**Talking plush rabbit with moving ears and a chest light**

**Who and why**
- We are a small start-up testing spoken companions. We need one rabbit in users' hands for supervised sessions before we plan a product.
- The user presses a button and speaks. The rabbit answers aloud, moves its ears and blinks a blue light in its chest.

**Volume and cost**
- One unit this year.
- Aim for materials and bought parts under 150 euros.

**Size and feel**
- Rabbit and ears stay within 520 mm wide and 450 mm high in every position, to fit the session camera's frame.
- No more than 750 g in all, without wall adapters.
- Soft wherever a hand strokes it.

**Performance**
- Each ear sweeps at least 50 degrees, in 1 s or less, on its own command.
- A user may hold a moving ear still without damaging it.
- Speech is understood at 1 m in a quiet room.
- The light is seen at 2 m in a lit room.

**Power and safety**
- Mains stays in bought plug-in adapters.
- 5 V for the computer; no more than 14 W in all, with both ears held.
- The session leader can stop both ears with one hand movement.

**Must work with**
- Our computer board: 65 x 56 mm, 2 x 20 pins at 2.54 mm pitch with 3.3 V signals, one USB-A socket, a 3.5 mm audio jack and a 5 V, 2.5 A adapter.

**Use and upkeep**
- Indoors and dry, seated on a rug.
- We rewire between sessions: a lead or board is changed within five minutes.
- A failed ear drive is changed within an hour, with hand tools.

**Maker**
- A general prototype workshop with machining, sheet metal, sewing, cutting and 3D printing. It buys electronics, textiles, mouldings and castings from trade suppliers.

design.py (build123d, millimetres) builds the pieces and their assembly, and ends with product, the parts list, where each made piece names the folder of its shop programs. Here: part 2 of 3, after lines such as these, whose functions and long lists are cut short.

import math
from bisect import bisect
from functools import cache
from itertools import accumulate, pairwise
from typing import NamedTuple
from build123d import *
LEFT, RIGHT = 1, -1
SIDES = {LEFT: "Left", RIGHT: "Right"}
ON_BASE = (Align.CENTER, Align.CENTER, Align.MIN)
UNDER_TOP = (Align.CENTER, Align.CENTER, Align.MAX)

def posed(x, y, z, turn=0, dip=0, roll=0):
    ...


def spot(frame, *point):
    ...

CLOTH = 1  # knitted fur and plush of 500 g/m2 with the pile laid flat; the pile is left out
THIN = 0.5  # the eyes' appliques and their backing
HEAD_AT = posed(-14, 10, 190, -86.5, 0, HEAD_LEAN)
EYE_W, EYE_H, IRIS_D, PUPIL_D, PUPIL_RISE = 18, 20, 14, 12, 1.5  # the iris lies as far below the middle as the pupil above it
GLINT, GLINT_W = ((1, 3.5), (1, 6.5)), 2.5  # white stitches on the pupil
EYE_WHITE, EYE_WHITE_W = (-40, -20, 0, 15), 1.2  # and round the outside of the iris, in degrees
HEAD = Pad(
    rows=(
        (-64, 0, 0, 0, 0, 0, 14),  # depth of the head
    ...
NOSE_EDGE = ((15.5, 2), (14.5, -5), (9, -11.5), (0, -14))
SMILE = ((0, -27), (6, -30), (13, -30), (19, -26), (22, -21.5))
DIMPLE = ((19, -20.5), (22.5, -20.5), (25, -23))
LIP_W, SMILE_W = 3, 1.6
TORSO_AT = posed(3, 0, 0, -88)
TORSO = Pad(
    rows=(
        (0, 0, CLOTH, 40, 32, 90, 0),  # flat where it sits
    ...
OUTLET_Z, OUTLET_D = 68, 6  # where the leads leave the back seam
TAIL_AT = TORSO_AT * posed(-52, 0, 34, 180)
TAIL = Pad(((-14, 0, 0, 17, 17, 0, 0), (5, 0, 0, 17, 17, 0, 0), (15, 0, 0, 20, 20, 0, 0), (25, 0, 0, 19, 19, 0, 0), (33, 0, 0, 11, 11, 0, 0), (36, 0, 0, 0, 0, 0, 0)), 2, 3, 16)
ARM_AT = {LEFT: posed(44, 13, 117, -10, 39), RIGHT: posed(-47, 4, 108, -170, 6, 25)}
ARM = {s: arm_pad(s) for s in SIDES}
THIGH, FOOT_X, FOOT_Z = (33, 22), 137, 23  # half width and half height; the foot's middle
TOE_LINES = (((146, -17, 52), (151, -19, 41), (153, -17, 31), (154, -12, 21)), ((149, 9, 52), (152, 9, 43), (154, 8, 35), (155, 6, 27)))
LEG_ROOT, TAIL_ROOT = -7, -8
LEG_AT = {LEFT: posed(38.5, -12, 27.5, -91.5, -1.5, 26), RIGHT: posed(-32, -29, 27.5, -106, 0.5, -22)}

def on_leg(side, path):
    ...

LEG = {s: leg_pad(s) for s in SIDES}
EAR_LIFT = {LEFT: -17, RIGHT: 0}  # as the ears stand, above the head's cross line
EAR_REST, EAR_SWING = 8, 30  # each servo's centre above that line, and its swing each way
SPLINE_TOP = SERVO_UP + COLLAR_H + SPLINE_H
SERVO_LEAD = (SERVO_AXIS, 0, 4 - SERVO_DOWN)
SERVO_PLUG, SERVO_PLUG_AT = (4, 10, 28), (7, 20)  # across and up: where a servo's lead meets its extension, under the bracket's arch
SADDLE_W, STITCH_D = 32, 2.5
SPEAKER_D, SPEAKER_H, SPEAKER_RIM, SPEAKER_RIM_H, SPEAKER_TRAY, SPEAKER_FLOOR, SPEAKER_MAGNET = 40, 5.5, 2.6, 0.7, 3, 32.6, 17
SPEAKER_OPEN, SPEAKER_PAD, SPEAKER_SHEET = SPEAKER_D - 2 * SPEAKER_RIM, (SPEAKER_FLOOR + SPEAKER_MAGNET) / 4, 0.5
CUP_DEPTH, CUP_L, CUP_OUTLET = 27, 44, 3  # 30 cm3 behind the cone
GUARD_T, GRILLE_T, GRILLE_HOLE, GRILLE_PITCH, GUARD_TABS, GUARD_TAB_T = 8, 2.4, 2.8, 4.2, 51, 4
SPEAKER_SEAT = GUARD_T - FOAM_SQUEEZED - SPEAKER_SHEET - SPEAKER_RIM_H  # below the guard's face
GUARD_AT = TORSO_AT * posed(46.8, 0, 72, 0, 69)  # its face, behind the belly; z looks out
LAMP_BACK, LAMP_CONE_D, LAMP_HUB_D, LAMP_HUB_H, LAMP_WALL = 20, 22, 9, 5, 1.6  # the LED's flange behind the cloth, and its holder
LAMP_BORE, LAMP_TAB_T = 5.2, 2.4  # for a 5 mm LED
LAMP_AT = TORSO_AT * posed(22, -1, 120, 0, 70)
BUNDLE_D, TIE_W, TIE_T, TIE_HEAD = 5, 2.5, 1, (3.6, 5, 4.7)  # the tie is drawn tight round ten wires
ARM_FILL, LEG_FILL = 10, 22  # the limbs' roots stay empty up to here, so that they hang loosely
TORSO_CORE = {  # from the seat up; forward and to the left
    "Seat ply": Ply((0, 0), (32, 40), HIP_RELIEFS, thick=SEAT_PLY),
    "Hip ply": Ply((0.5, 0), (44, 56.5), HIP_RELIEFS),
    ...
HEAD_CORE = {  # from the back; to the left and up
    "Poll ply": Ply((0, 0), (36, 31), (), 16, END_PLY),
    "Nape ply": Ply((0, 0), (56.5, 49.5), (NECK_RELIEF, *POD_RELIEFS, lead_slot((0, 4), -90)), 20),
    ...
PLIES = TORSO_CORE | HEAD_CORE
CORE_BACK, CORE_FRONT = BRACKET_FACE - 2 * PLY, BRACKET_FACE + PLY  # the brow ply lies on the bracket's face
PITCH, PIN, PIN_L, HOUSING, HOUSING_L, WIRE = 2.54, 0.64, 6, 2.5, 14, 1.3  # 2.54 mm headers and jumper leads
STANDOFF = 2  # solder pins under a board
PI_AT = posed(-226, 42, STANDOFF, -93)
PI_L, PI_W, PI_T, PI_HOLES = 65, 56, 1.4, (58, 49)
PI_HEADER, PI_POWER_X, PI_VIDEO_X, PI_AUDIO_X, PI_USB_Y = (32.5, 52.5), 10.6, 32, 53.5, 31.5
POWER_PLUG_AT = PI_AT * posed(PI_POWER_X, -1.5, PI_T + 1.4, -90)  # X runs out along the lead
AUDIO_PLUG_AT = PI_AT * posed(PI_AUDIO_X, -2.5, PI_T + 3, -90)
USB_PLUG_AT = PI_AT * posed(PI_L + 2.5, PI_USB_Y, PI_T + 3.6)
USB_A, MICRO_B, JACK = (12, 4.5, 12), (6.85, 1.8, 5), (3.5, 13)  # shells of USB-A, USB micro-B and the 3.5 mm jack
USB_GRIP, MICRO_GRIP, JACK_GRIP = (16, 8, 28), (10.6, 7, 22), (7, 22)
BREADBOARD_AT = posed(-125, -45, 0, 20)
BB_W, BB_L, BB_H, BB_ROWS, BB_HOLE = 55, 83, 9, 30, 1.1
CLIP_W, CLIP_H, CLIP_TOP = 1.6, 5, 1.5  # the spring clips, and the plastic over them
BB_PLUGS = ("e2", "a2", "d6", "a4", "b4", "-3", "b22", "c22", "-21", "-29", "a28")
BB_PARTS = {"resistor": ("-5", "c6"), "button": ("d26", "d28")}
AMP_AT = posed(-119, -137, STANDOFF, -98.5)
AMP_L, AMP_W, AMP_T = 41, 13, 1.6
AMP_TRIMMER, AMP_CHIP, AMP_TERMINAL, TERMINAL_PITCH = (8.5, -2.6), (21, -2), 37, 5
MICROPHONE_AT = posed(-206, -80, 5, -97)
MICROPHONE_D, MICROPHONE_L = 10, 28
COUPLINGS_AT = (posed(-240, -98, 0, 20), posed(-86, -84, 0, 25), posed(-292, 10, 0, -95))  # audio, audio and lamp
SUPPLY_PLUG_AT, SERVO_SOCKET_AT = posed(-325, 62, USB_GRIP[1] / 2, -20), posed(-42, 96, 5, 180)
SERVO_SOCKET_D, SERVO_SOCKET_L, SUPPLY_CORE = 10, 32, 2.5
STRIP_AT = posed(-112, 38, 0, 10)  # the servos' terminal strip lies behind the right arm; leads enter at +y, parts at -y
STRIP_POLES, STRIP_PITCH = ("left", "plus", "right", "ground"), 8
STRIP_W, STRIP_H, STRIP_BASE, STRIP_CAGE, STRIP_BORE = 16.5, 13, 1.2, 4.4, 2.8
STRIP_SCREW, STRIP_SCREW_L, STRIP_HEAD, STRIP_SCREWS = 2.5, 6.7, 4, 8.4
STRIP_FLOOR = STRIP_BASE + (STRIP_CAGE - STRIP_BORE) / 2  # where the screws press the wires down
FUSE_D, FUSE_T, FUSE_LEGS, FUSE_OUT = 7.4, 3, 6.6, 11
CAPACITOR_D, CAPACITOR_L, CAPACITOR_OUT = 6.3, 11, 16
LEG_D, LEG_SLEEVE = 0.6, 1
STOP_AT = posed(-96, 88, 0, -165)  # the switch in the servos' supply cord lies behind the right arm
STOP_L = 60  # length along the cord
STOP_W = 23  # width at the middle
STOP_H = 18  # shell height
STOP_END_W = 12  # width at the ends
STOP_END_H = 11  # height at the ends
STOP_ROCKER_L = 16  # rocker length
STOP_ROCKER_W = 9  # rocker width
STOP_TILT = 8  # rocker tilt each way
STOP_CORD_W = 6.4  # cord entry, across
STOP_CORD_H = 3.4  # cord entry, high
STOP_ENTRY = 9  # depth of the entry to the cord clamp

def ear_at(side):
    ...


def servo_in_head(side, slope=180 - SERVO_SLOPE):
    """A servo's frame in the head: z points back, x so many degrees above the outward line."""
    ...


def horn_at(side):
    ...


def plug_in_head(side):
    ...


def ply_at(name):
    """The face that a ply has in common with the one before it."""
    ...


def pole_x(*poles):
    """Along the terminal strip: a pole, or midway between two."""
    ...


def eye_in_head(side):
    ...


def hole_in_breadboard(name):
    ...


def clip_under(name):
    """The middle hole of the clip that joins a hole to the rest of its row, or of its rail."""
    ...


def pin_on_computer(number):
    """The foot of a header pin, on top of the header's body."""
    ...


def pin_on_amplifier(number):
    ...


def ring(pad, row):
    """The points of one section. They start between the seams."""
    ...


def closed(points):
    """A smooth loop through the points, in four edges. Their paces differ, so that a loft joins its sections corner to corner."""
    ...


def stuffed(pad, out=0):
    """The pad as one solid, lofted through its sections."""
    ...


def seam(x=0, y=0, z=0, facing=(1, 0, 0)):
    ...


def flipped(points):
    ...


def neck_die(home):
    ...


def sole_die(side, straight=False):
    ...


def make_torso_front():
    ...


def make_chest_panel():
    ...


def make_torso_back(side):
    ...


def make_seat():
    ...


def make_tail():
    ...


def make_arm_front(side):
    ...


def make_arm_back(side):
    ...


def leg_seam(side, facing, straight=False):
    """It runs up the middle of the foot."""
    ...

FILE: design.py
def make_speaker_basket():
    a, b, g, t = SPEAKER_OPEN / 2 - 0.8, SPEAKER_FLOOR / 2, -SPEAKER_RIM_H, SPEAKER_SHEET
    with BuildPart() as basket:
        with BuildSketch(Plane.XZ):  # a pressed tray, with the gasket on its rim
            Polygon((0, -SPEAKER_TRAY), (b, -SPEAKER_TRAY), (a, g), (a + 0.8, g), (a + 0.8, 0), (SPEAKER_D / 2, 0), (SPEAKER_D / 2, g - t), (a + t, g - t), (b + 0.4, -SPEAKER_TRAY - t), (0, -SPEAKER_TRAY - t), align=None)
        revolve(axis=Axis.Z)
        with PolarLocations(SPEAKER_PAD, 6):
            Cylinder(1.75, 10, mode=Mode.SUBTRACT)
        with Locations((0, 0, -SPEAKER_H)):
            Cylinder(SPEAKER_MAGNET / 2, SPEAKER_H - SPEAKER_TRAY, align=ON_BASE)
        with Locations((0, -SPEAKER_PAD, -SPEAKER_TRAY - t)):
            Box(6.5, 6, 0.6, align=UNDER_TOP)  # solder pads
    return basket.part


def make_speaker_cone():
    a, g, low = SPEAKER_OPEN / 2, -SPEAKER_RIM_H, 0.6 - SPEAKER_TRAY
    profile = [(a, g), (a - 3, g), (6, low), (3, low + 1.1), (0, low + 1.5)]
    with BuildPart() as cone:
        with BuildSketch(Plane.XZ):
            Polygon(*profile, *[(r, z + 0.25) for r, z in profile[::-1]], align=None)
        revolve(axis=Axis.Z)
    return cone.part


def make_lamp_holder():
    """Mouth on z = 0. A translucent cone that is stitched behind the chest panel and holds the LED far enough back to spread its glow"""
    mouth, hub, throat = LAMP_CONE_D / 2, LAMP_HUB_D / 2, LAMP_HUB_H - LAMP_BACK
    with BuildPart() as holder:
        with BuildSketch(Plane.XZ):
            Polygon((mouth - LAMP_WALL, 0), (mouth, 0), (mouth, -LAMP_WALL), (hub, throat), (hub, -LAMP_BACK), (LAMP_BORE / 2, -LAMP_BACK), (LAMP_BORE / 2, throat), align=None)
        revolve(axis=Axis.Z)
        with BuildSketch():
            SlotOverall(LAMP_CONE_D + 11, 8, rotation=90)
            Circle(mouth - LAMP_WALL / 2, mode=Mode.SUBTRACT)
            with PolarLocations(mouth + 2, 2, 90):
                Circle(STITCH_D / 2, mode=Mode.SUBTRACT)
        extrude(amount=-LAMP_TAB_T)
    return holder.part


def make_led():
    with BuildPart() as led:
        Cylinder(2.5, 8.6, align=ON_BASE)
        fillet(led.edges().sort_by(Axis.Z)[-1], 2.4)
        Cylinder(2.9, 1, align=ON_BASE)
        with GridLocations(PITCH, 0, 2, 1):
            Box(0.5, 0.5, 4, align=UNDER_TOP)
    return led.part


def make_cable_tie():
    with BuildPart() as tie:
        Cylinder(BUNDLE_D / 2 + TIE_T, TIE_W)
        with Locations(((BUNDLE_D + TIE_HEAD[0]) / 2, 0)):
            Box(*TIE_HEAD)
        Hole(BUNDLE_D / 2)
    return tie.part


# ================================================================ cores and filling

LEAD_WAY = ((13, 25, 44), (8, 13, 45))  # a servo's lead to its plug, left side
HEAD_WAY = ((-3, 0, -3), (-20, 0, -4), (-26, 0, -20))  # the extensions' way back and down the head
TORSO_WAY = ((-28, -6, 146), (-17, -3, 120), (-22, -1, 84))  # and down the torso to the back seam
SPEAKER_WAY = ((-10, 0, 51), (-24, 0, 57))  # and up from the speaker's cup


@cache
def make_ply(name):
    """It lies on z = 0."""
    ply = PLIES[name]
    oval = ring(TORSO if name in TORSO_CORE else HEAD, (0, *ply.middle, *ply.half, 0, ply.pear))
    with BuildPart() as piece:
        with BuildSketch():
            make_face(closed([Vector(p.Y, p.Z) for p in oval]).edges())
            for relief in ply.reliefs:
                with Locations(Pos(relief.at) * Rot(Z=relief.toward)):
                    RectangleRounded(3 * max(ply.half), relief.wide, relief.corner, align=(Align.MIN, Align.CENTER), mode=Mode.SUBTRACT)
        extrude(amount=ply.thick)
    return piece.part


def make_filling(pad, start):
    """Loose fibre, from a plane to the end of the pad."""
    with BuildPart() as filling:
        add(stuffed(pad))
        split(bisect_by=start)
    return filling.part


def make_head_filling(start, *plies):
    """Packed round the plies at one end of the core."""
    neck = neck_die(HEAD_AT)
    with BuildPart() as filling:
        add(make_filling(HEAD, start))
        for name in plies:
            add(HEAD_AT.inverse() * ply_at(name) * make_ply(name), mode=Mode.SUBTRACT)
        with BuildSketch(neck.plane):
            add(neck.outline)
        extrude(amount=neck.depth, mode=Mode.SUBTRACT)
    return filling.part


def lead_in_head(side):
    """A servo's lead, from its case to its plug."""
    start = [spot(servo_in_head(side), SERVO_LEAD[0] + x, *SERVO_LEAD[1:]) for x in (-1, 2)]
    return [*start, *(Vector(x, side * y, z) for x, y, z in LEAD_WAY), *(spot(plug_in_head(side), 0, 0, SERVO_PLUG[2] / 2 + z) for z in (3, 0))]


# ================================================================ bought boards, plugs and small parts


def make_computer_board():
    """Raspberry Pi 3 Model A+: holes of 2.75 on 58 x 49."""
    with BuildPart() as board:
        with BuildSketch():
            with Locations((PI_L / 2, PI_W / 2)):
                RectangleRounded(PI_L, PI_W, 3)
                with GridLocations(*PI_HOLES, 2, 2):
                    Circle(2.75 / 2, mode=Mode.SUBTRACT)
        extrude(amount=PI_T)
        with Locations(PI_HEADER):  # the header's solder joints
            with GridLocations(PITCH, PITCH, 20, 2):
                Box(PIN, PIN, STANDOFF, align=UNDER_TOP)
        with Locations((PI_L - 4, PI_USB_Y), (PI_VIDEO_X, 8), (PI_AUDIO_X, 8)):  # and the sockets'
            with GridLocations(0, 13, 1, 2):
                Cylinder(1, STANDOFF, align=UNDER_TOP)
    return board.part


def make_computer_metalwork():
    with BuildPart() as metal:
        for x, y, long, wide, high in ((28, 31, 14, 14, 2.4), (12, 42, 12, 10.5, 1.6), (PI_POWER_X, 1.8, 7.6, 5.6, 2.8), (PI_VIDEO_X, 4.2, 15, 11.5, 6.2), (PI_L - 4.5, PI_USB_Y, 14, 13.2, 6.6)):
            with Locations((x, y, PI_T)):  # processor, radio, and the power, video and USB sockets
                Box(long, wide, high, align=ON_BASE)
        for place, (wide, high, deep) in ((POWER_PLUG_AT, MICRO_B), (USB_PLUG_AT, USB_A), (PI_AT * posed(PI_VIDEO_X, -2, PI_T + 3.2, -90), (14, 4.5, 9))):
            with Locations(PI_AT.inverse() * place):
                Box(2 * deep, wide, high, mode=Mode.SUBTRACT)
        with Locations((PI_L - 2, PI_USB_Y, PI_T + 6.6)):  # the socket's spring fingers
            with GridLocations(0, 2.4, 1, 4):
                Box(6, 0.6, 0.6, mode=Mode.SUBTRACT)
        with Locations((8, PI_W / 2)):  # card socket
            Box(11.5, 12, 1.3, align=UNDER_TOP)
        with Locations((0, PI_W / 2, -0.3)):
            Box(25, 11, 0.8, align=UNDER_TOP, mode=Mode.SUBTRACT)
    return metal.part


def make_computer_plastics():
    with BuildPart() as parts:
        for x, y, long, wide, high in ((*PI_HEADER, 20 * PITCH, 2 * PITCH, HOUSING), (PI_AUDIO_X, 6.2, 7, 12.4, 6), (45, 11.5, 3.6, 22, 5.5), (3.5, 28, 3.6, 22, 5.5), (11, 12, 5, 5, 1), (18, 10, 3, 3, 2), (18, 16, 3, 3, 2)):
            with Locations((x, y, PI_T)):  # header, audio jack, camera and display sockets, regulator and coils
                Box(long, wide, high, align=ON_BASE)
        add(make_computer_pins(), mode=Mode.SUBTRACT)
        with Locations(PI_AT.inverse() * AUDIO_PLUG_AT * Rot(Y=-90)):
            Cylinder(2.9, 2.5, align=ON_BASE)
            Cylinder(JACK[0] / 2, JACK[1], align=ON_BASE, mode=Mode.SUBTRACT)
    return parts.part


def make_computer_pins():
    with BuildPart() as pins:
        with Locations(*[pin_on_computer(n) for n in range(1, 41)]):
            Box(PIN, PIN, PIN_L, align=ON_BASE)
            Box(PIN, PIN, HOUSING, align=UNDER_TOP)
    return pins.part


def make_indicator():
    with BuildPart() as lamp:
        Box(2, 1.3, 0.9, align=ON_BASE)
    return lamp.part


def make_memory_card():
    with BuildPart() as card:
        with BuildSketch():
            RectangleRounded(15, 11, 0.8)
        extrude(amount=-0.8)
    return card.part


def make_usb_plug(shell, grip):
    """The shell points to -x, the lead leaves along x."""
    wide, high, long = grip
    with BuildPart() as plug:
        with BuildSketch(Plane.YZ):
            RectangleRounded(wide, high, 0.3 * high)
        with BuildSketch(Plane.YZ.offset(0.65 * long)):
            RectangleRounded(wide, high, 0.3 * high)
        with BuildSketch(Plane.YZ.offset(long)):
            RectangleRounded(5.4, 5, 2.2)
        loft(ruled=True)
        with BuildSketch(Plane.YZ):
            Rectangle(*shell[:2])
        extrude(amount=-shell[2])
    return plug.part


def make_audio_plug():
    with BuildPart() as plug:
        with BuildSketch():
            d, long = JACK_GRIP
            Polygon((-JACK[1], 0), (long, 0), (long, 1.8), (0.7 * long, d / 2), (0, d / 2), (0, JACK[0] / 2), (1 - JACK[1], JACK[0] / 2), (-JACK[1], 0.8), align=None)
        revolve(axis=Axis.X)
    return plug.part


def make_microphone():
    with BuildPart() as microphone:
        with BuildSketch():
            r = MICROPHONE_D / 2
            Polygon((0, 0), (MICROPHONE_L - 1, 0), (MICROPHONE_L - 1, r - 1.5), (MICROPHONE_L, r - 1.5), (MICROPHONE_L, r), (6, r), (4, r - 2), (0, 2), align=None)
        revolve(axis=Axis.X)
    return microphone.part


def make_servo_socket():
    """Takes a 5.5 x 2.1 barrel plug at -x."""
    with BuildPart() as socket:
        with BuildSketch():
            r, end = SERVO_SOCKET_D / 2, -SERVO_SOCKET_L
            Polygon((0, 0), (0, 2.4), (-9, r), (end, r), (end, 2.85), (end + 10, 2.85), (end + 10, 1), (end + 2, 1), (end + 2, 0), align=None)
        revolve(axis=Axis.X)
    return socket.part


def stop_helper():
    """The closed shell, with a cord entry at each end."""
    with BuildPart() as shell:
        with BuildSketch():
            Rectangle(0.5 * STOP_L, STOP_W)
            Rectangle(STOP_L, STOP_END_W)
            make_hull()
            fillet([v for v in vertices() if abs(v.X) < 0.4 * STOP_L], 0.2 * STOP_L)
        extrude(amount=STOP_H)
        with BuildSketch(Plane.XZ):
            with Locations((0, STOP_H / 2)):
                Rectangle(0.6 * STOP_L, STOP_H)
                Rectangle(STOP_L, STOP_END_H)
            make_hull()
        extrude(amount=STOP_W, both=True, mode=Mode.INTERSECT)
        fillet(shell.edges(), 2.5)
        for side in (-1, 1):
            with BuildSketch(Plane((side * STOP_L / 2, 0, STOP_H / 2), (0, 1, 0), (-side, 0, 0))):
                RectangleRounded(STOP_CORD_W, STOP_CORD_H, 0.49 * STOP_CORD_H)
            extrude(amount=STOP_ENTRY, mode=Mode.SUBTRACT)
    return shell.part


def make_stop_base():
    with BuildPart() as base:
        add(stop_helper())
        with Locations((0, 0, STOP_H)):
            Box(2 * STOP_L, 2 * STOP_W, STOP_H, mode=Mode.SUBTRACT)
        with Locations((-0.23 * STOP_L, 0, 0), (0.23 * STOP_L, 0, 0)):  # sunk screws that hold the cover
            Cylinder(2.8, 4, mode=Mode.SUBTRACT)
            Box(4, 0.8, 6, mode=Mode.SUBTRACT)
    return base.part


def make_stop_cover():
    pivot = STOP_H - 0.2 * STOP_ROCKER_L
    with BuildPart() as cover:
        add(stop_helper())
        Box(2 * STOP_L, 2 * STOP_W, STOP_H, mode=Mode.SUBTRACT)
        with Locations((0, 0, STOP_H)):
            Box(STOP_ROCKER_L + 0.5, STOP_ROCKER_W + 0.4, STOP_H - 1, mode=Mode.SUBTRACT)
        with Locations(Location((0, 0, pivot), (90, 0, 0))):
            Cylinder(1.05, STOP_ROCKER_W + 2.4, mode=Mode.SUBTRACT)
    return cover.part


def make_stop_rocker():
    r, pivot = STOP_ROCKER_L / 2, STOP_H - 0.2 * STOP_ROCKER_L
    with BuildPart() as rocker:
        with BuildSketch(Plane.XZ):
            with Locations(Location((0, pivot, 0), (0, 0, STOP_TILT))):
                Circle(r)
                Polygon((-r, -1.5), (r, -1.5), (r, 0.58 * r), (0, 0.46 * r), (-r, 0.58 * r), align=None, mode=Mode.INTERSECT)
        extrude(amount=STOP_ROCKER_W / 2, both=True)
        with Locations(Location((0, 0, pivot), (90, 0, 0))):
            Cylinder(1, STOP_ROCKER_W + 2)
    return rocker.part


RAIL_ROWS = [row for row in range(2, BB_ROWS + 1) if row % 6 != 1]
ROW_CLIPS = sorted({clip_under(name) for name in (*BB_PLUGS, *sum(BB_PARTS.values(), ())) if name[0].isalpha()})
RAIL_CLIPS = [clip_under("-")]
ROW_CLIP, RAIL_CLIP = (4 * PITCH + CLIP_W, CLIP_W), (CLIP_W, (BB_ROWS - 2) * PITCH + CLIP_W)


def make_breadboard():
    """Half size, 400 points. Only the clips that are in use are drawn"""
    rails = [f"{c}{row}" for c in "-+=#" for row in RAIL_ROWS]
    fields = [f"{c}{row}" for c in "abcdefghij" for row in range(1, BB_ROWS + 1)]
    with BuildPart() as board:
        Box(BB_W, BB_L, BB_H, align=ON_BASE)
        with Locations((0, 0, BB_H)):
            Box(2.8, BB_L, 2.5, align=UNDER_TOP, mode=Mode.SUBTRACT)
            with GridLocations(14.2 * PITCH, 0, 2, 1):  # where the rails part from the field
                Box(0.5, BB_L, 0.6, align=UNDER_TOP, mode=Mode.SUBTRACT)
        with Locations(*map(hole_in_breadboard, rails + fields)):
            Box(BB_HOLE, BB_HOLE, CLIP_TOP, align=UNDER_TOP, mode=Mode.SUBTRACT)
        for names, size in ((ROW_CLIPS, ROW_CLIP), (RAIL_CLIPS, RAIL_CLIP)):
            with Locations(*[hole_in_breadboard(name) - Vector(0, 0, CLIP_TOP) for name in names]):
                Box(*size, CLIP_H, align=UNDER_TOP, mode=Mode.SUBTRACT)
    return board.part


def make_clip(size, holes):
    with BuildPart() as clip:
        with BuildSketch(Plane.XY.offset(-CLIP_TOP)):
            Rectangle(*size)
            with Locations(*holes):
                Rectangle(PIN, PIN, mode=Mode.SUBTRACT)
        extrude(amount=-CLIP_H)
    return clip.part


def make_row_clip():
    return make_clip(ROW_CLIP, [(k * PITCH, 0) for k in range(-2, 3)])


def make_rail_clip():
    return make_clip(RAIL_CLIP, [(0, (row - BB_ROWS // 2 - 1) * PITCH) for row in RAIL_ROWS])


def make_jumper_pin():
    with BuildPart() as plug:
        Box(HOUSING, HOUSING, HOUSING_L, align=ON_BASE)
        Box(PIN, PIN, PIN_L, align=UNDER_TOP)
    return plug.part


def make_jumper_socket():
    with BuildPart() as socket:
        Box(HOUSING, HOUSING, HOUSING_L, align=ON_BASE)
        Box(PIN, PIN, PIN_L + 0.5, align=ON_BASE, mode=Mode.SUBTRACT)
    return socket.part


def make_coupling():
    """A two-way jumper plug in its socket."""
    with BuildPart() as coupling:
        Box(2 * HOUSING_L, 2 * PITCH, HOUSING, align=ON_BASE)
        with Locations((0, 0, HOUSING)):
            Box(0.5, 2 * PITCH, 0.8, mode=Mode.SUBTRACT)
    return coupling.part


def legs_of(part):
    """The middle of a part on the breadboard, and its legs from there."""
    holes = [hole_in_breadboard(name) for name in BB_PARTS[part]]
    middle = sum(holes, Vector()) / len(holes)
    return middle, [hole - middle for hole in holes]


def legs(part, high):
    with BuildPart() as pins:
        with Locations(*[hole + Vector(0, 0, high) for hole in legs_of(part)[1]]):
            Box(PIN, PIN, high + PIN_L - 1, align=UNDER_TOP)
    return pins.part


def make_resistor():
    end = legs_of("resistor")[1][1]
    with BuildPart() as resistor:
        add(legs("resistor", 2.6))
        with Locations(Plane((0, 0, 2.3), z_dir=end)):
            Cylinder(0.28, 2 * end.length)
            Cylinder(1.1, 6)
            with Locations((0, 0, 2.3), (0, 0, -2.3)):
                Cylinder(1.3, 1.8)
    return resistor.part


def make_button_body():
    with BuildPart() as body:
        Box(6, 6, 3.5, align=ON_BASE)
        add(legs("button", 1.3))
        with Locations((0, 0, 3.5)):
            Hole(1.8, 1.05)
    return body.part


def make_button_plunger():
    with BuildPart() as plunger:
        with Locations((0, 0, 2.7)):
            Cylinder(1.75, 4.3, align=ON_BASE)
    return plunger.part


def make_strip_housing():
    with BuildPart() as housing:
        Box((len(STRIP_POLES) - 1) * STRIP_PITCH, STRIP_CAGE, STRIP_BASE, align=ON_BASE)  # the web that joins the poles
        with GridLocations(STRIP_PITCH, 0, len(STRIP_POLES), 1):
            Box(STRIP_PITCH - 1, STRIP_W, STRIP_CAGE + 2 * STRIP_BASE, align=ON_BASE)
            with GridLocations(0, STRIP_SCREWS, 1, 2):
                Cylinder(STRIP_HEAD / 2 + 1, STRIP_H, align=ON_BASE)
            with Locations((0, 0, STRIP_BASE)):
                Box(STRIP_CAGE, STRIP_W, STRIP_CAGE, align=ON_BASE, mode=Mode.SUBTRACT)
                with GridLocations(0, STRIP_SCREWS, 1, 2):
                    Cylinder(STRIP_HEAD / 2 + 0.1, STRIP_H, align=ON_BASE, mode=Mode.SUBTRACT)
    return housing.part


def make_strip_cage():
    with BuildPart() as cage:
        with Locations((0, 0, STRIP_BASE + STRIP_CAGE / 2)):
            Box(STRIP_CAGE, STRIP_SCREWS + STRIP_HEAD, STRIP_CAGE)
            Box(STRIP_BORE, STRIP_W, STRIP_BORE, mode=Mode.SUBTRACT)
            with GridLocations(0, STRIP_SCREWS, 1, 2):
                Cylinder(STRIP_SCREW / 2, STRIP_CAGE, align=ON_BASE, mode=Mode.SUBTRACT)
    return cage.part


def make_strip_screw():
    """Tip on z = 0."""
    with BuildPart() as screw:
        Cylinder(STRIP_SCREW / 2, STRIP_SCREW_L, align=ON_BASE)
        with Locations((0, 0, STRIP_SCREW_L)):
            Cylinder(STRIP_HEAD / 2, 0.7 * STRIP_SCREW, align=UNDER_TOP)
            Box(STRIP_HEAD, 0.8, 1.6, mode=Mode.SUBTRACT)
    return screw.part


def clamped_legs(apart, out):
    """Two legs that lie under the strip's screws, and stand out along -y."""
    with BuildPart() as legs:
        with Locations((0, -(out + 1) / 2, STRIP_FLOOR + LEG_D / 2)):
            with GridLocations(apart, 0, 2, 1):
                Cylinder(LEG_D / 2, out - 1, rotation=(90, 0, 0))
    return legs.part


def make_fuse():
    with BuildPart() as fuse:
        add(clamped_legs(FUSE_LEGS, FUSE_OUT))
        with Locations((0, -FUSE_OUT, STRIP_FLOOR + LEG_D / 2 - LEG_SLEEVE / 2)):
            with GridLocations(FUSE_LEGS, 0, 2, 1):
                Box(LEG_SLEEVE, LEG_SLEEVE, FUSE_D, align=ON_BASE)
            with Locations((0, 0, FUSE_D)):
                Cylinder(FUSE_D / 2, FUSE_T, rotation=(90, 0, 0))
    return fuse.part


def make_capacitor():
    apart = pole_x("ground") - pole_x("plus")
    with BuildPart() as capacitor:
        with Locations(Location((0, -CAPACITOR_OUT - 1, STRIP_FLOOR + CAPACITOR_D / 4), (90, 0, 0))):
            Cylinder(CAPACITOR_D / 2, CAPACITOR_L, align=ON_BASE)
        fillet(capacitor.edges().filter_by(GeomType.CIRCLE), 0.5)
        add(clamped_legs(apart, CAPACITOR_OUT))
        with Locations((0, -CAPACITOR_OUT, STRIP_FLOOR + LEG_D / 2)):  # the legs are sleeved, and spread to their poles
            with GridLocations((apart + PITCH) / 2, 0, 2, 1):
                Box((apart - PITCH) / 2 + LEG_SLEEVE, LEG_SLEEVE, LEG_SLEEVE)
            with GridLocations(PITCH, 0, 2, 1):
                Box(LEG_SLEEVE, 2, LEG_SLEEVE, align=(Align.CENTER, Align.MAX, Align.CENTER))
    return capacitor.part


def make_amplifier_board():
    with BuildPart() as board:
        with Locations((AMP_L / 2, 0)):
            Box(AMP_L, AMP_W, AMP_T, align=ON_BASE)
        with Locations((3, 0), (AMP_TERMINAL, 0)):  # solder joints
            with GridLocations(0, TERMINAL_PITCH, 1, 2):
                Cylinder(0.8, STANDOFF, align=UNDER_TOP)
    return board.part


def make_amplifier_plastics():
    with BuildPart() as parts:
        for x, y, long, wide, high in ((HOUSING / 2, 0, HOUSING, 4 * PITCH, HOUSING), (*AMP_CHIP, 4, 5, 1.6), (15, 3.5, 3.2, 1.6, 1), (20, 4, 3.2, 1.6, 1), (24, 4, 3.2, 1.6, 1), (14.5, -2.5, 1.6, 3.2, 1), (28, -3.5, 3.2, 1.6, 1)):
            with Locations((x, y, AMP_T)):  # header, LM386, resistors and chip capacitors
                Box(long, wide, high, align=ON_BASE)
    return parts.part


def make_amplifier_metalwork():
    with BuildPart() as metal:
        with Locations(*[pin_on_amplifier(n) - Vector(PIN_L / 2, 0, 0) for n in range(1, 5)]):
            Box(PIN_L, PIN, PIN)
        with Locations((*AMP_CHIP, AMP_T)):
            with GridLocations(5.2, 1.27, 2, 4):
                Box(1.2, 0.45, 0.9, align=ON_BASE)
        with Locations((28.5, 3, AMP_T)):  # output capacitor
            Cylinder(2, 5.4, align=ON_BASE)
        with Locations((*AMP_TRIMMER, AMP_T + 4.5)):  # the trimmer's rotor
            Cylinder(2.8, 1.5, align=ON_BASE)
        with Locations((*AMP_TRIMMER, AMP_T + 6), Location((*AMP_TRIMMER, AMP_T + 6), 90)):
            Box(3.6, 0.7, 1.6, mode=Mode.SUBTRACT)
        with Locations((AMP_TERMINAL, 0, AMP_T + 7)):  # the terminal's screws
            with GridLocations(0, TERMINAL_PITCH, 1, 2):
                Cylinder(1.8, 2.4, align=ON_BASE)
        with Locations((AMP_TERMINAL, 0, AMP_T + 9.4)):
            Box(0.7, AMP_W, 1.4, mode=Mode.SUBTRACT)
    return metal.part


def make_amplifier_trimmer():
    with BuildPart() as trimmer:
        with BuildSketch(Plane.XY.offset(AMP_T)):
            with Locations(AMP_TRIMMER):
                RectangleRounded(7, 6.4, 1.5)
        extrude(amount=4.5)
    return trimmer.part


def make_amplifier_terminal():
    with BuildPart() as terminal:
        with Locations((AMP_TERMINAL, 0, AMP_T)):
            Box(7.6, 2 * TERMINAL_PITCH + 0.4, 10, align=ON_BASE)
        chamfer(terminal.edges().filter_by(Axis.Y).group_by(Axis.Z)[-1], 1.2)
        with Locations((AMP_TERMINAL, 0, AMP_T + 10)):
            with GridLocations(0, TERMINAL_PITCH, 1, 2):
                Hole(1.9, 3)
        with Locations((AMP_TERMINAL + 3.8, 0, AMP_T + 3)):
            with GridLocations(0, TERMINAL_PITCH, 1, 2):
                Box(8, 3, 3, mode=Mode.SUBTRACT)
    return terminal.part

# ================================================================ leads and threads

COLOURS = {"red": "#c82a20", "brown": "#5a3d2c", "yellow": "#d9c22a", "orange": "#e2701e", "green": "#1f6b45", "blue": "#1f4a9a", "white": "#eeeeea", "grey": "#66626a", "black": "#18181a"}
WHITE_THREAD = "#f4f2ec thread"
UP, DOWN = Vector(0, 0, 1), Vector(0, 0, -1)
LANES = {"speaker": -1.8, RIGHT: -0.65, LEFT: 0.65, "lamp": 1.8}  # heights in the bundle


def headings(points):
    """At each point, the tangent of the arc through it and its neighbours."""
    steps = [b - a for a, b in zip(points, points[1:])]
    return [way.normalized() for way in (steps[0], *(a / a.dot(a) + b / b.dot(b) for a, b in zip(steps, steps[1:])), steps[-1])]


def cable(finish, d, points, ways=None):
    points = [Vector(p) for p in points]
    return {"d": d, "finish": finish, "through": [["body", [round(v, 2) for v in p], [round(v, 3) for v in way]] for p, way in zip(points, ways or headings(points))]}


def lead(colour, *points, d=WIRE):
    return cable(f"{COLOURS[colour]} plastic", d, points)


def side_by_side(count, across, *points, d=WIRE):
    """Lines for wires that run as one ribbon."""
    points, lines = [Vector(p) for p in points], [[] for _ in range(count)]
    for point, way in zip(points, headings(points)):
        across = (across - way * across.dot(way)).normalized()
        for k, line in enumerate(lines):
            line.append(point + across * (k - (count - 1) / 2) * d)
    return lines


def into(frame, out=2):
    """The last two points of a lead that ends in a jumper's housing."""
    return spot(frame, 0, 0, HOUSING_L + out), spot(frame, 0, 0, HOUSING_L)


def on_breadboard(name):
    return BREADBOARD_AT * Pos(hole_in_breadboard(name))


def on_computer(number):
    return PI_AT * Pos(pin_on_computer(number))


def on_amplifier(number):
    return AMP_AT * Pos(pin_on_amplifier(number)) * Rot(Y=-90)


def part_on_breadboard(part):
    return BREADBOARD_AT * Pos(legs_of(part)[0])


def to_hole(name, out=2):
    return into(on_breadboard(name), out)


def to_coupling(k, end, pole):
    return [spot(COUPLINGS_AT[k], end * x, pole * PITCH / 2, HOUSING / 2) for x in (HOUSING_L + 2, HOUSING_L)]


def to_pole(pole):
    return [spot(STRIP_AT, pole_x(pole), y, STRIP_BASE + STRIP_CAGE / 2) for y in (STRIP_W / 2 + 3, STRIP_SCREWS / 2)]


def link(colour, start, end):
    """A bare-ended wire that lies low on the breadboard."""
    a, b = on_breadboard(start).position, on_breadboard(end).position
    run, high, deep = (b - a).normalized(), 4.5, PIN_L - 1
    points = (a + DOWN * deep, a, a + (UP + run) * high, b + (UP - run) * high, b, b + DOWN * deep)
    return cable(f"{COLOURS[colour]} plastic", 0.9, points, (UP, UP, run, run, DOWN, DOWN))


def out_of_back(lane):
    """Through the cable tie and the back seam, each ribbon at its own height."""
    return [spot(TORSO_AT, x, y, OUTLET_Z + LANES[lane]) for x, y in ((-42, 0), (-48, 0), (-58, 0), (-72, -14))]


def servo_lead(side):
    """Ground, supply and signal, from the servo to its plug, where each meets its own wire of the extension."""
    points = [spot(HEAD_AT, *p) for p in lead_in_head(side)]
    from_case = side_by_side(3, way_of(HEAD_AT * servo_in_head(side), 0, -1, 0), *points)
    from_plug = side_by_side(3, way_of(HEAD_AT, 0, 1, 0), *points[::-1])
    return [lead(colour, *first[:3], *last[2::-1]) for colour, first, last in zip(("brown", "red", "orange"), from_case, from_plug)]


def servo_ribbon(side):
    """Their extension, from the plug to behind the right arm."""
    shift = Vector(side * WIRE * 0.6, 0, 0)
    inside = [*(spot(HEAD_AT * plug_in_head(side), 0, 0, -SERVO_PLUG[2] / 2 - z) for z in (0, 2)), *(spot(HEAD_AT, x, y + side * 3, z) for x, y, z in HEAD_WAY)]
    inside += [spot(TORSO_AT, *(Vector(p) - shift)) for p in TORSO_WAY]
    return side_by_side(3, way_of(HEAD_AT, 0, 1, 0), *inside, *out_of_back(side), (-50, 76, 66 + side))


def on_cloth(pad, frame, point):
    """Where a thread lies on the cloth, near a point."""
    near = min((face.distance_to_with_closest_points(Vertex(*point)) for face in stuffed(pad, CLOTH).faces()), key=lambda found: found[0])
    return spot(frame, *near[1])


def toe_thread(side, path):
    path = [spot(LEG[side].bend.at(FOOT_X), *p) for p in on_leg(side, path)]
    points = [a + (b - a) * t for a, b in zip(path, path[1:]) for t in (0, 0.5)] + [path[-1]]
    return cable(WHITE_THREAD, 1.2, [on_cloth(LEG[side], LEG_AT[side], p) for p in points])


def mouth_thread(wide, path):
    """Padded satin stitch on the muzzle, along a path as seen from the front."""
    lines = [Axis((HEAD.rows[-1][0] + 2 * CLOTH, y, z), (-1, 0, 0)) for y, z in path]
    return cable("#c9879a thread", wide, [spot(HEAD_AT, *stuffed(HEAD, CLOTH).find_intersection_points(line)[0][0]) for line in lines])


def embroidery():
    lip = [(0, NOSE_EDGE[-1][1] + (SMILE[0][1] - NOSE_EDGE[-1][1]) * k / 3) for k in range(4)]
    threads = [mouth_thread(LIP_W, lip), *(mouth_thread(SMILE_W, path) for path in (SMILE, DIMPLE, flipped(SMILE), flipped(DIMPLE)))]
    for side in SIDES:
        eye, reach = HEAD_AT * eye_in_head(side) * Pos(0, 0, CLOTH + THIN), (IRIS_D + EYE_WHITE_W) / 2
        threads += [cable(WHITE_THREAD, GLINT_W, [spot(eye, x, y, 2 * THIN) for x, y in GLINT])]
        threads += [cable(WHITE_THREAD, EYE_WHITE_W, [spot(eye, side * reach * math.cos(a), reach * math.sin(a) - PUPIL_RISE, 0) for a in map(math.radians, EYE_WHITE)])]
        threads += [toe_thread(side, path) for path in TOE_LINES]
    return threads


def wiring():
    left, right = servo_ribbon(LEFT), servo_ribbon(RIGHT)
    across = spot(TORSO_AT, 0, 1, 0) - TORSO_AT.position
    lamp = side_by_side(2, across, spot(LAMP_AT, 0, 0, -LAMP_BACK - 6), spot(TORSO_AT, -14, -1, 102), spot(TORSO_AT, -21, 0, 80), *out_of_back("lamp"), (-50, 77, 70), (-112, 68, 60), (-154, 50, 50), (-174, 35, 42), (-196, 27, 33), (-221, 18, 24), (-253, 25, 14), (-280, 38, 4))
    lamp_on = side_by_side(2, UP, (-280, -22, 5), (-255, -32, 12), (-223, -42, 22), (-181, -63, 34), (-148, -75, 40))
    speaker = side_by_side(2, across, *(spot(GUARD_AT, 0, 0, x - GUARD_T - CUP_L) for x in (5, 0)), *(spot(TORSO_AT, *p) for p in SPEAKER_WAY), *out_of_back("speaker"), (-48, 68, 40), (-74, 42, 8), (-77, 8, 2), (-68, -45, 2), (-65, -100, 2), (-68, -136, 2), (-79, -155, 2), (-98, -169, 2), (-117, -185, 2), (-136, -197, 2), (-147, -210, 2), (-136, -218, 3), (-128, -203, 6))
    audio = side_by_side(2, UP, (-108, -89, 7), (-110, -78, 19), (-120, -65, 27), (-137, -55, 31))
    flat, clamp = spot(STOP_AT, 0, 1, 0) - STOP_AT.position, (STOP_L / 2 - STOP_ENTRY, STOP_L / 2 + 2)
    feed = side_by_side(2, flat, spot(SERVO_SOCKET_AT, 0, 0, 0), spot(SERVO_SOCKET_AT, 3, 0, 0), *(spot(STOP_AT, -x, 0, STOP_H / 2) for x in clamp[::-1]), d=SUPPLY_CORE)
    supply = side_by_side(2, flat, *(spot(STOP_AT, x, 0, STOP_H / 2) for x in clamp), (-138, 72, 6), (-135, 62, 4), d=SUPPLY_CORE)
    pad = -SPEAKER_SEAT - SPEAKER_TRAY - SPEAKER_SHEET - 0.6
    return [
        *servo_lead(LEFT),
        *servo_lead(RIGHT),
        lead("brown", *left[0], (-86, 72, 42), (-103, 64, 14), *to_pole("ground")),
        lead("red", *left[1], (-98, 72, 42), (-124, 60, 14), *to_pole("left")),
        lead("yellow", *left[2], (-110, 64, 57), (-150, 44, 56), (-164, 26, 62), (-175, 9, 59), (-181, -3, 46), *into(on_computer(32), 8)),
        lead("brown", *right[0], (-82, 72, 42), (-100, 64, 14), *to_pole("ground")),
        lead("red", *right[1], (-92, 72, 42), (-110, 62, 14), *to_pole("right")),
        lead("orange", *right[2], (-110, 65, 58), (-150, 45, 57), (-165, 27, 63), (-176, 10, 60), (-182, -3, 47), *into(on_computer(33), 8)),
        lead("brown", *to_pole("ground")[::-1], (-108, 58, 26), (-146, 44, 54), (-162, 22, 58), (-171, 2, 50), *into(on_computer(34), 8)),
        lead("green", spot(LAMP_AT, 0, -PITCH / 2, -LAMP_BACK - 4), *lamp[0], *to_coupling(2, -1, -1)),
        lead("blue", spot(LAMP_AT, 0, PITCH / 2, -LAMP_BACK - 4), *lamp[1], *to_coupling(2, -1, 1)),
        lead("yellow", *to_coupling(2, 1, -1)[::-1], *lamp_on[0], (-132, -76, 35), *to_hole("d6")),
        lead("orange", *to_coupling(2, 1, 1)[::-1], *lamp_on[1], (-128, -82, 40), (-118, -84, 34), *to_hole("e2")),
        lead("orange", *into(on_computer(11), 6)[::-1], (-174, 6, 38), (-160, -22, 38), (-146, -46, 36), (-134, -76, 33), *to_hole("a2")),
        lead("blue", *into(on_computer(6), 8)[::-1], (-174, 21, 42), (-168, 4, 39), *to_hole("-29")),
        lead("white", *into(on_computer(29), 4)[::-1], (-170, -9, 33), (-158, -13, 33), *to_hole("a28")),
        link("green", "a26", "-26"),
        *(lead("white", *(spot(GUARD_AT, -SPEAKER_PAD, s * 1.7, pad - z) for z in (0, 3)), *line, *(spot(AMP_AT, AMP_TERMINAL + x, s * TERMINAL_PITCH / 2, AMP_T + 3) for x in (8, 0))) for s, line in zip((-1, 1), speaker)),
        lead("red", *into(on_computer(4))[::-1], (-170, 22, 34), (-162, -12, 42), (-148, -48, 41), (-133, -68, 38), *to_hole("b4", 6)),
        lead("grey", *to_hole("a4")[::-1], (-133, -97, 31), (-127, -108, 18), *into(on_amplifier(4))),
        lead("black", *to_hole("-3")[::-1], (-135, -98, 31), (-129, -109, 18), *into(on_amplifier(1))),
        lead("white", *to_hole("b22")[::-1], (-143, -45, 36), (-136, -70, 44), (-118, -88, 42), (-103, -98, 30), (-104, -107, 19), *into(on_amplifier(3))),
        lead("white", spot(AUDIO_PLUG_AT, JACK_GRIP[1], 0, 0), spot(AUDIO_PLUG_AT, JACK_GRIP[1] + 8, 0, -1), (-285, -45, 2), (-278, -95, 2), *to_coupling(0, -1, 0), d=2.2),  # this and the next have two cores
        lead("blue", *to_coupling(0, 1, 0)[::-1], (-206, -79, 14), (-182, -74, 24), (-157, -66, 31), (-136, -64, 29), (-115, -62, 15), (-92, -58, 13), (-74, -57, 7), (-66, -62, 4), (-65, -70, 2), *to_coupling(1, 1, 0), d=2.2),
        lead("green", *to_coupling(1, -1, -1)[::-1], *audio[0], (-152, -42, 31), *to_hole("-21")),
        lead("white", *to_coupling(1, -1, 1)[::-1], *audio[1], (-143, -40, 32), *to_hole("c22")),
        lead("black", spot(USB_PLUG_AT, USB_GRIP[2], 0, 0), spot(USB_PLUG_AT, USB_GRIP[2] + 2, 0, 0), spot(MICROPHONE_AT, -2, 0, 0), spot(MICROPHONE_AT, 0, 0, 0), d=3.5),
        lead("black", spot(POWER_PLUG_AT, MICRO_GRIP[2], 0, 0), spot(POWER_PLUG_AT, MICRO_GRIP[2] + 2, 0, 0), spot(SUPPLY_PLUG_AT, USB_GRIP[2] + 2, 0, 0), spot(SUPPLY_PLUG_AT, USB_GRIP[2], 0, 0), d=3.5),
        lead("black", *feed[0], d=SUPPLY_CORE),
        lead("red", *feed[1], d=SUPPLY_CORE),
        lead("black", *supply[0], (-116, 58, 5), *to_pole("ground"), d=SUPPLY_CORE),
        lead("red", *supply[1], (-123, 56, 4), *to_pole("plus"), d=SUPPLY_CORE),
    ]


# ================================================================ product

FUR, PLUSH, PRINT = "#f3bcc4 fabric", "#efece8 fabric", "white plastic"
HEADER_PINS, AMP_PINS = (4, 6, 11, 29, 32, 33, 34), (1, 3, 4)
FIBRE = 43  # grams of loose fibre in a litre
SERVO = "hobby servo micro 13 g, metal gears, 0.18 N m"
COMPUTER = "single-board computer Raspberry Pi 3 Model A+, 5 V 2.5 A"
AMPLIFIER = "LM386 amplifier module 41 x 13, 5 to 12 V, 0.3 W into 8 ohm"
BREADBOARD = "solderless breadboard, half size, 400 points"
SPEAKER = "small loudspeaker 40 x 5.5, 8 ohm, 1 W"
BUTTON = "breadboard push button, 6 mm square, two legs at 5.08, 12 V 50 mA"
STRIP = "screw terminal strip with cage clamps, four poles at 8 mm, 2.5 mm2, 24 A"
SWITCH = "in-line cord switch, 3 A 250 V / 6 A 125 V, flat cord"


def made(name, finish, material="fabric"):
    return {name: {"folder": name.lower().replace(" ", "_"), "material": material, "finish": finish}}


def bought(name, what, material, finish, grams, **more):
    return {name: {"bought": what, "material": material, "finish": finish, "grams": grams, **more}}


def thread(male, d, pitch, y, start, end):
    return {"male": male, "d": d, "pitch": pitch, "from": [0, y, start], "to": [0, y, end]}


def copies(name, count, first=1):
    return [f"{name}-{k}" for k in range(first, first + count)]


def put(names, way, travel):
    return {"put": [n if n[0] == "@" or n[-1].isdigit() else f"{n}-1" for n in names], "from": [round(v, 4) for v in way], "travel": travel}


def way_of(frame, *direction):
    return spot(frame, *direction) - frame.position


def joined(how, *pairs):
    return [[*(n if n[-1].isdigit() else f"{n}-1" for n in pair), how] for pair in pairs]


CLIPS = dict(zip(ROW_CLIPS + RAIL_CLIPS, copies("Row clip", len(ROW_CLIPS)) + copies("Rail clip", len(RAIL_CLIPS))))


def list_pieces(fillings):
    pieces = {}
    for name in ("Gusset", "Torso front", "Seat", "Tail", *(f"{side} {part}" for side in SIDES.values() for part in ("cheek", "head back", "torso back", "arm front", "arm back", "leg outside", "leg inside", "ear back"))):
        pieces |= made(name, FUR)
    for name in ("Muzzle", "Chest panel", "Eye backing", *(f"{side} {part}" for side in SIDES.values() for part in ("sole", "ear lining"))):
        pieces |= made(name, PLUSH)
    for name, finish in (("Nose", "#ee9fb6 fabric"), ("Eye", "#0c0c10 fabric"), ("Iris", "#27447f fabric"), ("Pupil", "#0c0c10 fabric")):
        pieces |= made(name, finish)
    for name in ("Bracket", "Cover", "Left spar", "Right spar", "Speaker guard", "Speaker cup"):
        pieces |= made(name, PRINT, "PETG")
    pieces |= made("Lamp holder", "clear", "PETG") | made("Foam ring", "black rubber", "foam")
    for side in SIDES.values():
        pieces |= bought(f"{side} sleeve", "woven polyester ribbon 38 x 0.25, sewn to a sleeve", "fabric", "white fabric", 0.7)
    for name in PLIES:
        pieces |= made(name, "white rubber", "foam")
    for name, shape in fillings.items():
        pieces |= bought(name, "polyester fibre filling, loose", "foam", "white fabric", round(FIBRE * shape.volume / 1e6, 1))
    for row in (
        ("Servo case", SERVO, "PA6-GF30", "black plastic", 12.7),
        ("Servo horn", "servo horn, single arm 18, 21 teeth", "acetal (POM)", "white plastic", 0.4),
        ("Servo plug", "servo plug and keyed extension socket, 2.54 mm, three-way, 3 A", "PA6", "black plastic", 1),
        ("Speaker basket", SPEAKER, "mild steel S235", "zinc steel", 10.5),
        ("Cable tie", "cable tie 2.5 x 100", "PA6", "white plastic", 0.3),
        ("Computer board", COMPUTER, "FR4", "#1f5c3c plastic", 13),
        ("Computer metalwork", COMPUTER, "stainless steel 304", "nickel", 9),
        ("Computer plastics", COMPUTER, "PA6", "black plastic", 5),
        ("Computer pins", COMPUTER, "brass C260", "gold", 1.1),
        ("Computer indicator", COMPUTER, "PC", "#ff2a1a plastic", 0.01),
        ("Memory card", "microSD card 32 GB", "ABS", "black plastic", 0.3),
        ("Power plug", "USB micro-B plug on the supply lead, 5 V 2.5 A", "PVC", "black plastic", 3),
        ("Supply plug", "USB-A plug on the supply lead, for a 5 V 2.5 A adapter", "PVC", "black plastic", 7),
        ("Microphone plug", "USB-A plug of a USB microphone", "PVC", "black plastic", 7),
        ("Microphone", "USB clip microphone 10 x 28, 5 V 20 mA", "ABS", "black plastic", 4),
        ("Audio plug", "jack plug 3.5 mm, moulded on its lead", "PVC", "white plastic", 3),
        ("Servo supply socket", "DC barrel socket 5.5 x 2.1 on a lead, for a 6 V 2 A adapter", "PVC", "black plastic", 5),
        ("Terminal strip housing", STRIP, "PA6", "white plastic", 3.5),
        ("Breadboard", BREADBOARD, "ABS", "#e9e6e2 plastic", 36),
        ("Row clip", BREADBOARD, "phosphor bronze", "nickel", 0.25),
        ("Rail clip", BREADBOARD, "phosphor bronze", "nickel", 1.5),
        ("Jumper pin", "jumper lead plug, 2.54 mm, male", "PA6", "black plastic", 0.2),
        ("Jumper socket", "jumper lead plug, 2.54 mm, female", "PA6", "black plastic", 0.2),
        ("Coupling", "jumper lead plug and socket, 2.54 mm, two-way", "PA6", "black plastic", 0.8),
        ("Resistor", "metal film resistor 22 ohm 0.25 W", "ceramic", "#3f7fb5 paint", 0.2),
        ("Fuse", "resettable fuse, holds 0.3 A, trips at 0.6 A, 60 V", "epoxy", "#d9a520 paint", 0.4),
        ("Capacitor", "electrolytic capacitor 470 uF 10 V", "aluminium 5052-H32", "black plastic", 0.7),
        ("Talk button body", BUTTON, "PA6", "black plastic", 0.25),
        ("Talk button plunger", BUTTON, "acetal (POM)", "grey plastic", 0.05),
        ("Stop switch base", SWITCH, "PC", "black plastic", 6.5),
        ("Stop switch cover", SWITCH, "PC", "black plastic", 4),
        ("Stop switch rocker", SWITCH, "PC", "red plastic", 1.4),
        ("Amplifier board", AMPLIFIER, "FR4", "#14203c plastic", 1.8),
        ("Amplifier plastics", AMPLIFIER, "PA6", "black plastic", 0.3),
        ("Amplifier metalwork", AMPLIFIER, "brass C260", "nickel", 1.2),
        ("Amplifier trimmer", AMPLIFIER, "PA6", "#2450b0 plastic", 0.3),
        ("Amplifier terminal", AMPLIFIER, "PA6", "#1f8040 plastic", 1.4),
        ("Amplifier indicator", AMPLIFIER, "PC", "#ff2a1a plastic", 0.01),
    ):
        pieces |= bought(*row)
    pieces |= bought("Servo output", SERVO, "brass C360", "brass", 0.7, threads=[thread(False, 2, 0.4, 0, SPLINE_TOP, SPLINE_TOP - 4)])
    pieces |= bought("Terminal cage", STRIP, "brass C360", "brass", 1.1, threads=[thread(False, STRIP_SCREW, 0.45, end * STRIP_SCREWS / 2, STRIP_FLOOR + STRIP_BORE, STRIP_BASE + STRIP_CAGE) for end in (-1, 1)])
    pieces |= bought("Terminal screw", STRIP, "mild steel S235", "zinc steel", 0.3, threads=[thread(True, STRIP_SCREW, 0.45, 0, 0, STRIP_SCREW_L - 0.7 * STRIP_SCREW)])
    pieces |= bought("Speaker cone", SPEAKER, "PET", "black plastic", 0.3, flexible=True)
    pieces["Beacon LED"] = {"bought": "LED 5", "finish": "#3050ff plastic"}  # blue, 2.9 V at 7 mA; its legs are sleeved and potted in hot glue
    for name, size in (("Servo screw", "TAPPING 2x6.5"), ("Horn screw", "ISO7045 M2x4"), ("Cover screw", "TAPPING 2.2x9.5"), ("Cup screw", "TAPPING 2.2x9.5")):
        pieces[name] = {"bought": size}  # the horns' screws are locked by a nylon patch, the others by the plastic that they cut into
    return pieces


def list_joins():
    """Seams are lockstitched at 2.5 mm, twice at ears and limbs. Each stitch hole of a printed piece takes four turns of button thread, good for 30 N a strand.
    Each sleeve is tied to its spar's neck. Together they slide in three thread loops on the ear's back, so that the cloth can fold at the root, and a pull on the ear goes into the head's seam."""
    sewn = [("Gusset", "Nose"), ("Muzzle", "Nose"), ("Gusset", "Bracket"), ("Left cheek", "Right cheek"), ("Left head back", "Right head back")]
    sewn += [("Torso front", "Chest panel"), ("Torso front", "Seat"), ("Left torso back", "Right torso back"), ("Tail", "Seat")]
    sewn += [("Chest panel", "Speaker guard"), ("Torso front", "Speaker guard"), ("Chest panel", "Lamp holder"), ("Cable tie", "Left torso back")]
    sewn += [("Right torso back", "Left head back"), ("Right torso back", "Right arm front"), ("Left arm back", "Left cheek"), ("Left arm back", "Left head back")]  # where the leaning head's seams cross the shoulders'
    for k, side in enumerate(SIDES.values(), 1):
        sewn += [(f"{side} cheek", other) for other in ("Gusset", "Muzzle", "Torso front", "Chest panel", "Bracket", f"Eye-{k}", f"Eye backing-{k}")]
        sewn += [(f"{side} cheek", f"{side} {other}") for other in ("head back", "torso back", "arm front", "ear lining", "ear back")]
        sewn += [(f"{side} head back", other) for other in ("Gusset", f"{side} ear back", "Bracket")]
        sewn += [(f"{side} ear back", other) for other in (f"{side} ear lining", f"{side} sleeve", "Bracket")] + [(f"{side} ear lining", "Bracket"), (f"{side} sleeve", f"{side} spar")]
        sewn += [(f"Iris-{k}", f"{layer}-{k}") for layer in ("Eye", "Pupil")]
        sewn += [(f"{side} torso back", other) for other in ("Torso front", "Seat", "Tail", f"{side} head back", f"{side} arm back")]
        sewn += [(f"{side} arm front", f"{side} arm back"), *((f"{side} arm {face}", "Torso front") for face in ("front", "back"))]
        sewn += [(f"{side} leg {face}", other) for face in ("inside", "outside") for other in (f"{side} sole", "Torso front", "Seat")]
        sewn += [(f"{side} leg inside", f"{side} leg outside")]
    parts = {"Resistor": "resistor", "Talk button body": "button"}
    # Pins, plugs and the card are held by spring contacts and pull out by hand
    pushed = [(CLIPS[clip_under(hole)], name) for hole, name in zip(BB_PLUGS, copies("Jumper pin", len(BB_PLUGS)))]
    pushed += [(CLIPS[clip_under(hole)], name) for name, part in parts.items() for hole in BB_PARTS[part]]
    pushed += [("Computer pins", name) for name in copies("Jumper socket", len(HEADER_PINS))]
    pushed += [("Amplifier metalwork", name) for name in copies("Jumper socket", len(AMP_PINS), len(HEADER_PINS) + 1)]
    pushed += [("Computer metalwork", name) for name in ("Power plug", "Microphone plug", "Memory card")] + [("Computer plastics", "Audio plug")]
    pushed += [("Terminal strip housing", name) for name in copies("Terminal cage", len(STRIP_POLES))]  # as it is sold
    soldered = [("Computer board", f"Computer {part}") for part in ("metalwork", "plastics", "pins", "indicator")]  # as it is sold
    glued = [*pairwise(TORSO_CORE), *pairwise(list(HEAD_CORE)[2:]), ("Poll ply", "Nape ply"), ("Seat", "Seat ply"), ("Neck ply", "Cheek ply")]  # with contact cement; poll and nape come out as one, for service
    glued += [("Lamp holder", "Beacon LED"), ("Brow ply", "Bracket"), *(("Brow ply", name) for name in copies("Servo plug", 2))]  # with hot glue; of a plug, only the socket
    return joined("sew", *sewn) + joined("press", *pushed) + joined("solder", *soldered) + joined("glue", *glued)


def list_order():
    """The skin is sewn inside out, turned, and filled through the limbs' roots and the back seams of head and torso, which also take the cores and are then closed by ladder stitch.
    A servo is changed through the head's back seam: pull out the back filling and the two rear plies, take off the cover, lift the spar off its horn and push it into the ear, undo two screws and the plug. Every screw faces that seam."""
    ahead, behind = way_of(HEAD_AT, 1, 0, 0), way_of(HEAD_AT, -1, 0, 0)
    chest, out, lamp = way_of(TORSO_AT, 1, 0, 0), way_of(GUARD_AT, 0, 0, 1), way_of(LAMP_AT, 0, 0, 1)
    groups, works, face = [], [put(["Bracket"], ahead, 10)], [put(["Muzzle"], ahead, 10), put(["Nose"], ahead, 30), put(["Gusset"], behind, 100)]
    ears, backs, limbs = [], [], []
    for k, (s, side) in enumerate(SIDES.items(), 1):
        eye, leg, arm = way_of(HEAD_AT * eye_in_head(s), 0, 0, 1), way_of(LEG_AT[s], *leg_seam(s, s).z_dir), way_of(ARM_AT[s], 0, s, 0)
        groups += [
            {"group": f"{side} arm", "steps": [put([f"{side} arm back"], arm, 10), put([f"{side} arm filling"], -arm, 40), put([f"{side} arm front"], -arm, 40)]},
            {"group": f"{side} leg", "steps": [put([f"{side} leg inside"], -leg, 10), put([f"{side} leg filling"], leg, 60), put([f"{side} leg outside"], leg, 50), put([f"{side} sole"], sole_die(s).seen_from(Location(), LEG_AT[s]).plane.z_dir, 40)]},
        ]
        works += [put([f"Servo case-{k}", f"Servo output-{k}"], behind, 45), put(copies("Servo screw", 2, 2 * k - 1), behind, 30), *(put([name], behind, 20) for name in (f"Servo horn-{k}", f"Horn screw-{k}", f"{side} spar")), {"put": [f"{side} sleeve-1"], "in_place": "tied"}]
        ears += [put([f"{side} ear back"], behind, 25), put([f"{side} ear lining"], ahead, 25)]
        face += [put([f"{side} cheek"], behind, 100), put([f"Eye backing-{k}"], -eye, 15), *(put([f"{layer}-{k}"], eye, 15) for layer in ("Eye", "Iris", "Pupil"))]
        backs += [put([f"{side} head back"], behind, 70)]
        limbs += [put([f"@{side} leg"], way_of(LEG_AT[s], 1, 0, 0), 70), put([f"@{side} arm"], way_of(ARM_AT[s], 1, 0, 0), 110)]
    works += [put(["Cover"], behind, 15), put(copies("Cover screw", 4), behind, 15), *ears]
    works += [put(["Brow ply"], ahead, 30), put(["Cheek ply"], behind, 50), put(copies("Servo plug", 2), behind, 40), *(put([name], behind, 30) for name in ("Nape ply", "Poll ply", "Head back filling"))]
    works += [put([name], ahead, 40) for name in ("Snout ply", "Nose ply", "Face filling")]
    groups += [
        {"group": "face", "steps": face},
        {"group": "head", "steps": [*works, put(["@face"], ahead, 100), *backs]},
        {"group": "voice", "steps": [put(["Speaker guard"], out, 10), put(["Speaker basket", "Speaker cone"], -out, 15), put(["Foam ring"], -out, 15), put(["Speaker cup"], -out, 15), put(copies("Cup screw", 3), -out, 50)]},
        {"group": "beacon", "steps": [put(["Lamp holder"], lamp, 10), put(["Beacon LED"], -lamp, 15)]},
        {"group": "front", "steps": [put(["Torso front"], chest, 10), put(["Chest panel"], chest, 60), put(["@voice"], -chest, 80), put(["@beacon"], -chest, 50)]},
        {"group": "tail", "steps": [put(["Tail"], -chest, 10), put(["Tail filling"], chest, 50)]},
    ]
    body = [put(["Seat"], UP, 10), *(put([name], UP, 40) for name in TORSO_CORE), put(["@front"], out, 100), put(["Left torso back"], -chest, 60), {"put": ["Cable tie-1"], "in_place": "tied"}, put(["Right torso back"], -chest, 60)]
    body += [put(["@tail"], -chest, 30), put(["@head"], UP, 60), *limbs]
    boards = [put([f"Computer {part}" for part in ("board", "metalwork", "plastics", "pins", "indicator")], UP, 30), put(["Memory card"], way_of(PI_AT, -1, 0, 0), 20)]
    boards += [put([name], way_of(frame, 1, 0, 0), 15) for name, frame in (("Power plug", POWER_PLUG_AT), ("Audio plug", AUDIO_PLUG_AT), ("Microphone plug", USB_PLUG_AT))]
    boards += [put([f"Amplifier {part}" for part in ("board", "plastics", "metalwork", "trimmer", "terminal", "indicator")], UP, 30), put(["Breadboard", *CLIPS.values()], UP, 30)]
    strip = ["Terminal strip housing", *copies("Terminal cage", len(STRIP_POLES)), *copies("Terminal screw", 2 * len(STRIP_POLES))]
    boards += [put(names, UP, 20) for names in (["Resistor"], strip, ["Talk button body", "Talk button plunger"], [f"Stop switch {part}" for part in ("base", "cover", "rocker")])]
    boards += [put([name], way_of(STRIP_AT, 0, -1, 0), 10) for name in (*copies("Fuse", 2), "Capacitor")]
    boards += [put([name], UP, 20) for name in (*copies("Jumper pin", len(BB_PLUGS)), *copies("Jumper socket", len(HEADER_PINS)))]
    boards += [put([name], way_of(AMP_AT, -1, 0, 0), 10) for name in copies("Jumper socket", len(AMP_PINS), len(HEADER_PINS) + 1)]
    boards += [put(["Microphone", "Supply plug", "Servo supply socket", *copies("Coupling", len(COUPLINGS_AT))], UP, 30)]
    return [*groups, {"group": "rabbit", "steps": body}, *boards, put(["@rabbit"], UP, 150)]


def ear_joint(side):
    """Lifting the ear is positive. The range is the controller's, and ends short of the hard stops."""
    centre = EAR_REST - EAR_LIFT[side]
    return {"name": f"{SIDES[side].lower()} ear", "type": "hinge", "on": "body", "moves": f"{SIDES[side].lower()} ear", "at": ear_at(side).position, "axis": way_of(HEAD_AT, side, 0, 0), "range": [centre - EAR_SWING, centre + EAR_SWING]}


if __name__ == "__main__":
    fillings = {
        "Face filling": make_head_filling(seam(CORE_FRONT), "Snout ply", "Nose ply"),
        "Head back filling": make_head_filling(seam(CORE_BACK, facing=(-1, 0, 0)), "Poll ply"),
        "Tail filling": make_filling(TAIL, seam(TAIL_ROOT)),
    }
    for s, side in SIDES.items():
        fillings |= {f"{side} arm filling": make_filling(ARM[s], seam(ARM_FILL)), f"{side} leg filling": make_filling(LEG[s], seam(LEG_FILL))}
    eyes, servos, horns = ([place(s) for s in SIDES] for place in (lambda s: HEAD_AT * eye_in_head(s), lambda s: HEAD_AT * servo_in_head(s), horn_at))
    cup_at = GUARD_AT * Pos(0, 0, -GUARD_T)
    speaker_at = GUARD_AT * Pos(0, 0, -SPEAKER_SEAT) * Rot(Z=-90)
    jumper_pin, jumper_socket, usb_plug = make_jumper_pin(), make_jumper_socket(), make_usb_plug(USB_A, USB_GRIP)

    assembly = Compound(children=[
        TORSO_AT * make_seat(),  # Seat-1
        TORSO_AT * make_torso_front(),  # Torso front-1
        TORSO_AT * make_chest_panel(),  # Chest panel-1
        TORSO_AT * make_torso_back(LEFT),  # Left torso back-1
        TORSO_AT * make_torso_back(RIGHT),  # Right torso back-1
        ply_at("Seat ply") * make_ply("Seat ply"),  # Seat ply-1
        ply_at("Hip ply") * make_ply("Hip ply"),  # Hip ply-1
        ply_at("Belly ply") * make_ply("Belly ply"),  # Belly ply-1
        ply_at("Waist ply") * make_ply("Waist ply"),  # Waist ply-1
        ply_at("Chest ply") * make_ply("Chest ply"),  # Chest ply-1
        ply_at("Shoulder ply") * make_ply("Shoulder ply"),  # Shoulder ply-1
        ply_at("Neck ply") * make_ply("Neck ply"),  # Neck ply-1
        TAIL_AT * make_tail(),  # Tail-1
        TAIL_AT * fillings["Tail filling"],  # Tail filling-1
        ARM_AT[LEFT] * make_arm_front(LEFT),  # Left arm front-1
        ARM_AT[LEFT] * make_arm_back(LEFT),  # Left arm back-1
        ARM_AT[LEFT] * fillings["Left arm filling"],  # Left arm filling-1
        ARM_AT[RIGHT] * make_arm_front(RIGHT),  # Right arm front-1
        ARM_AT[RIGHT] * make_arm_back(RIGHT),  # Right arm back-1
        ARM_AT[RIGHT] * fillings["Right arm filling"],  # Right arm filling-1
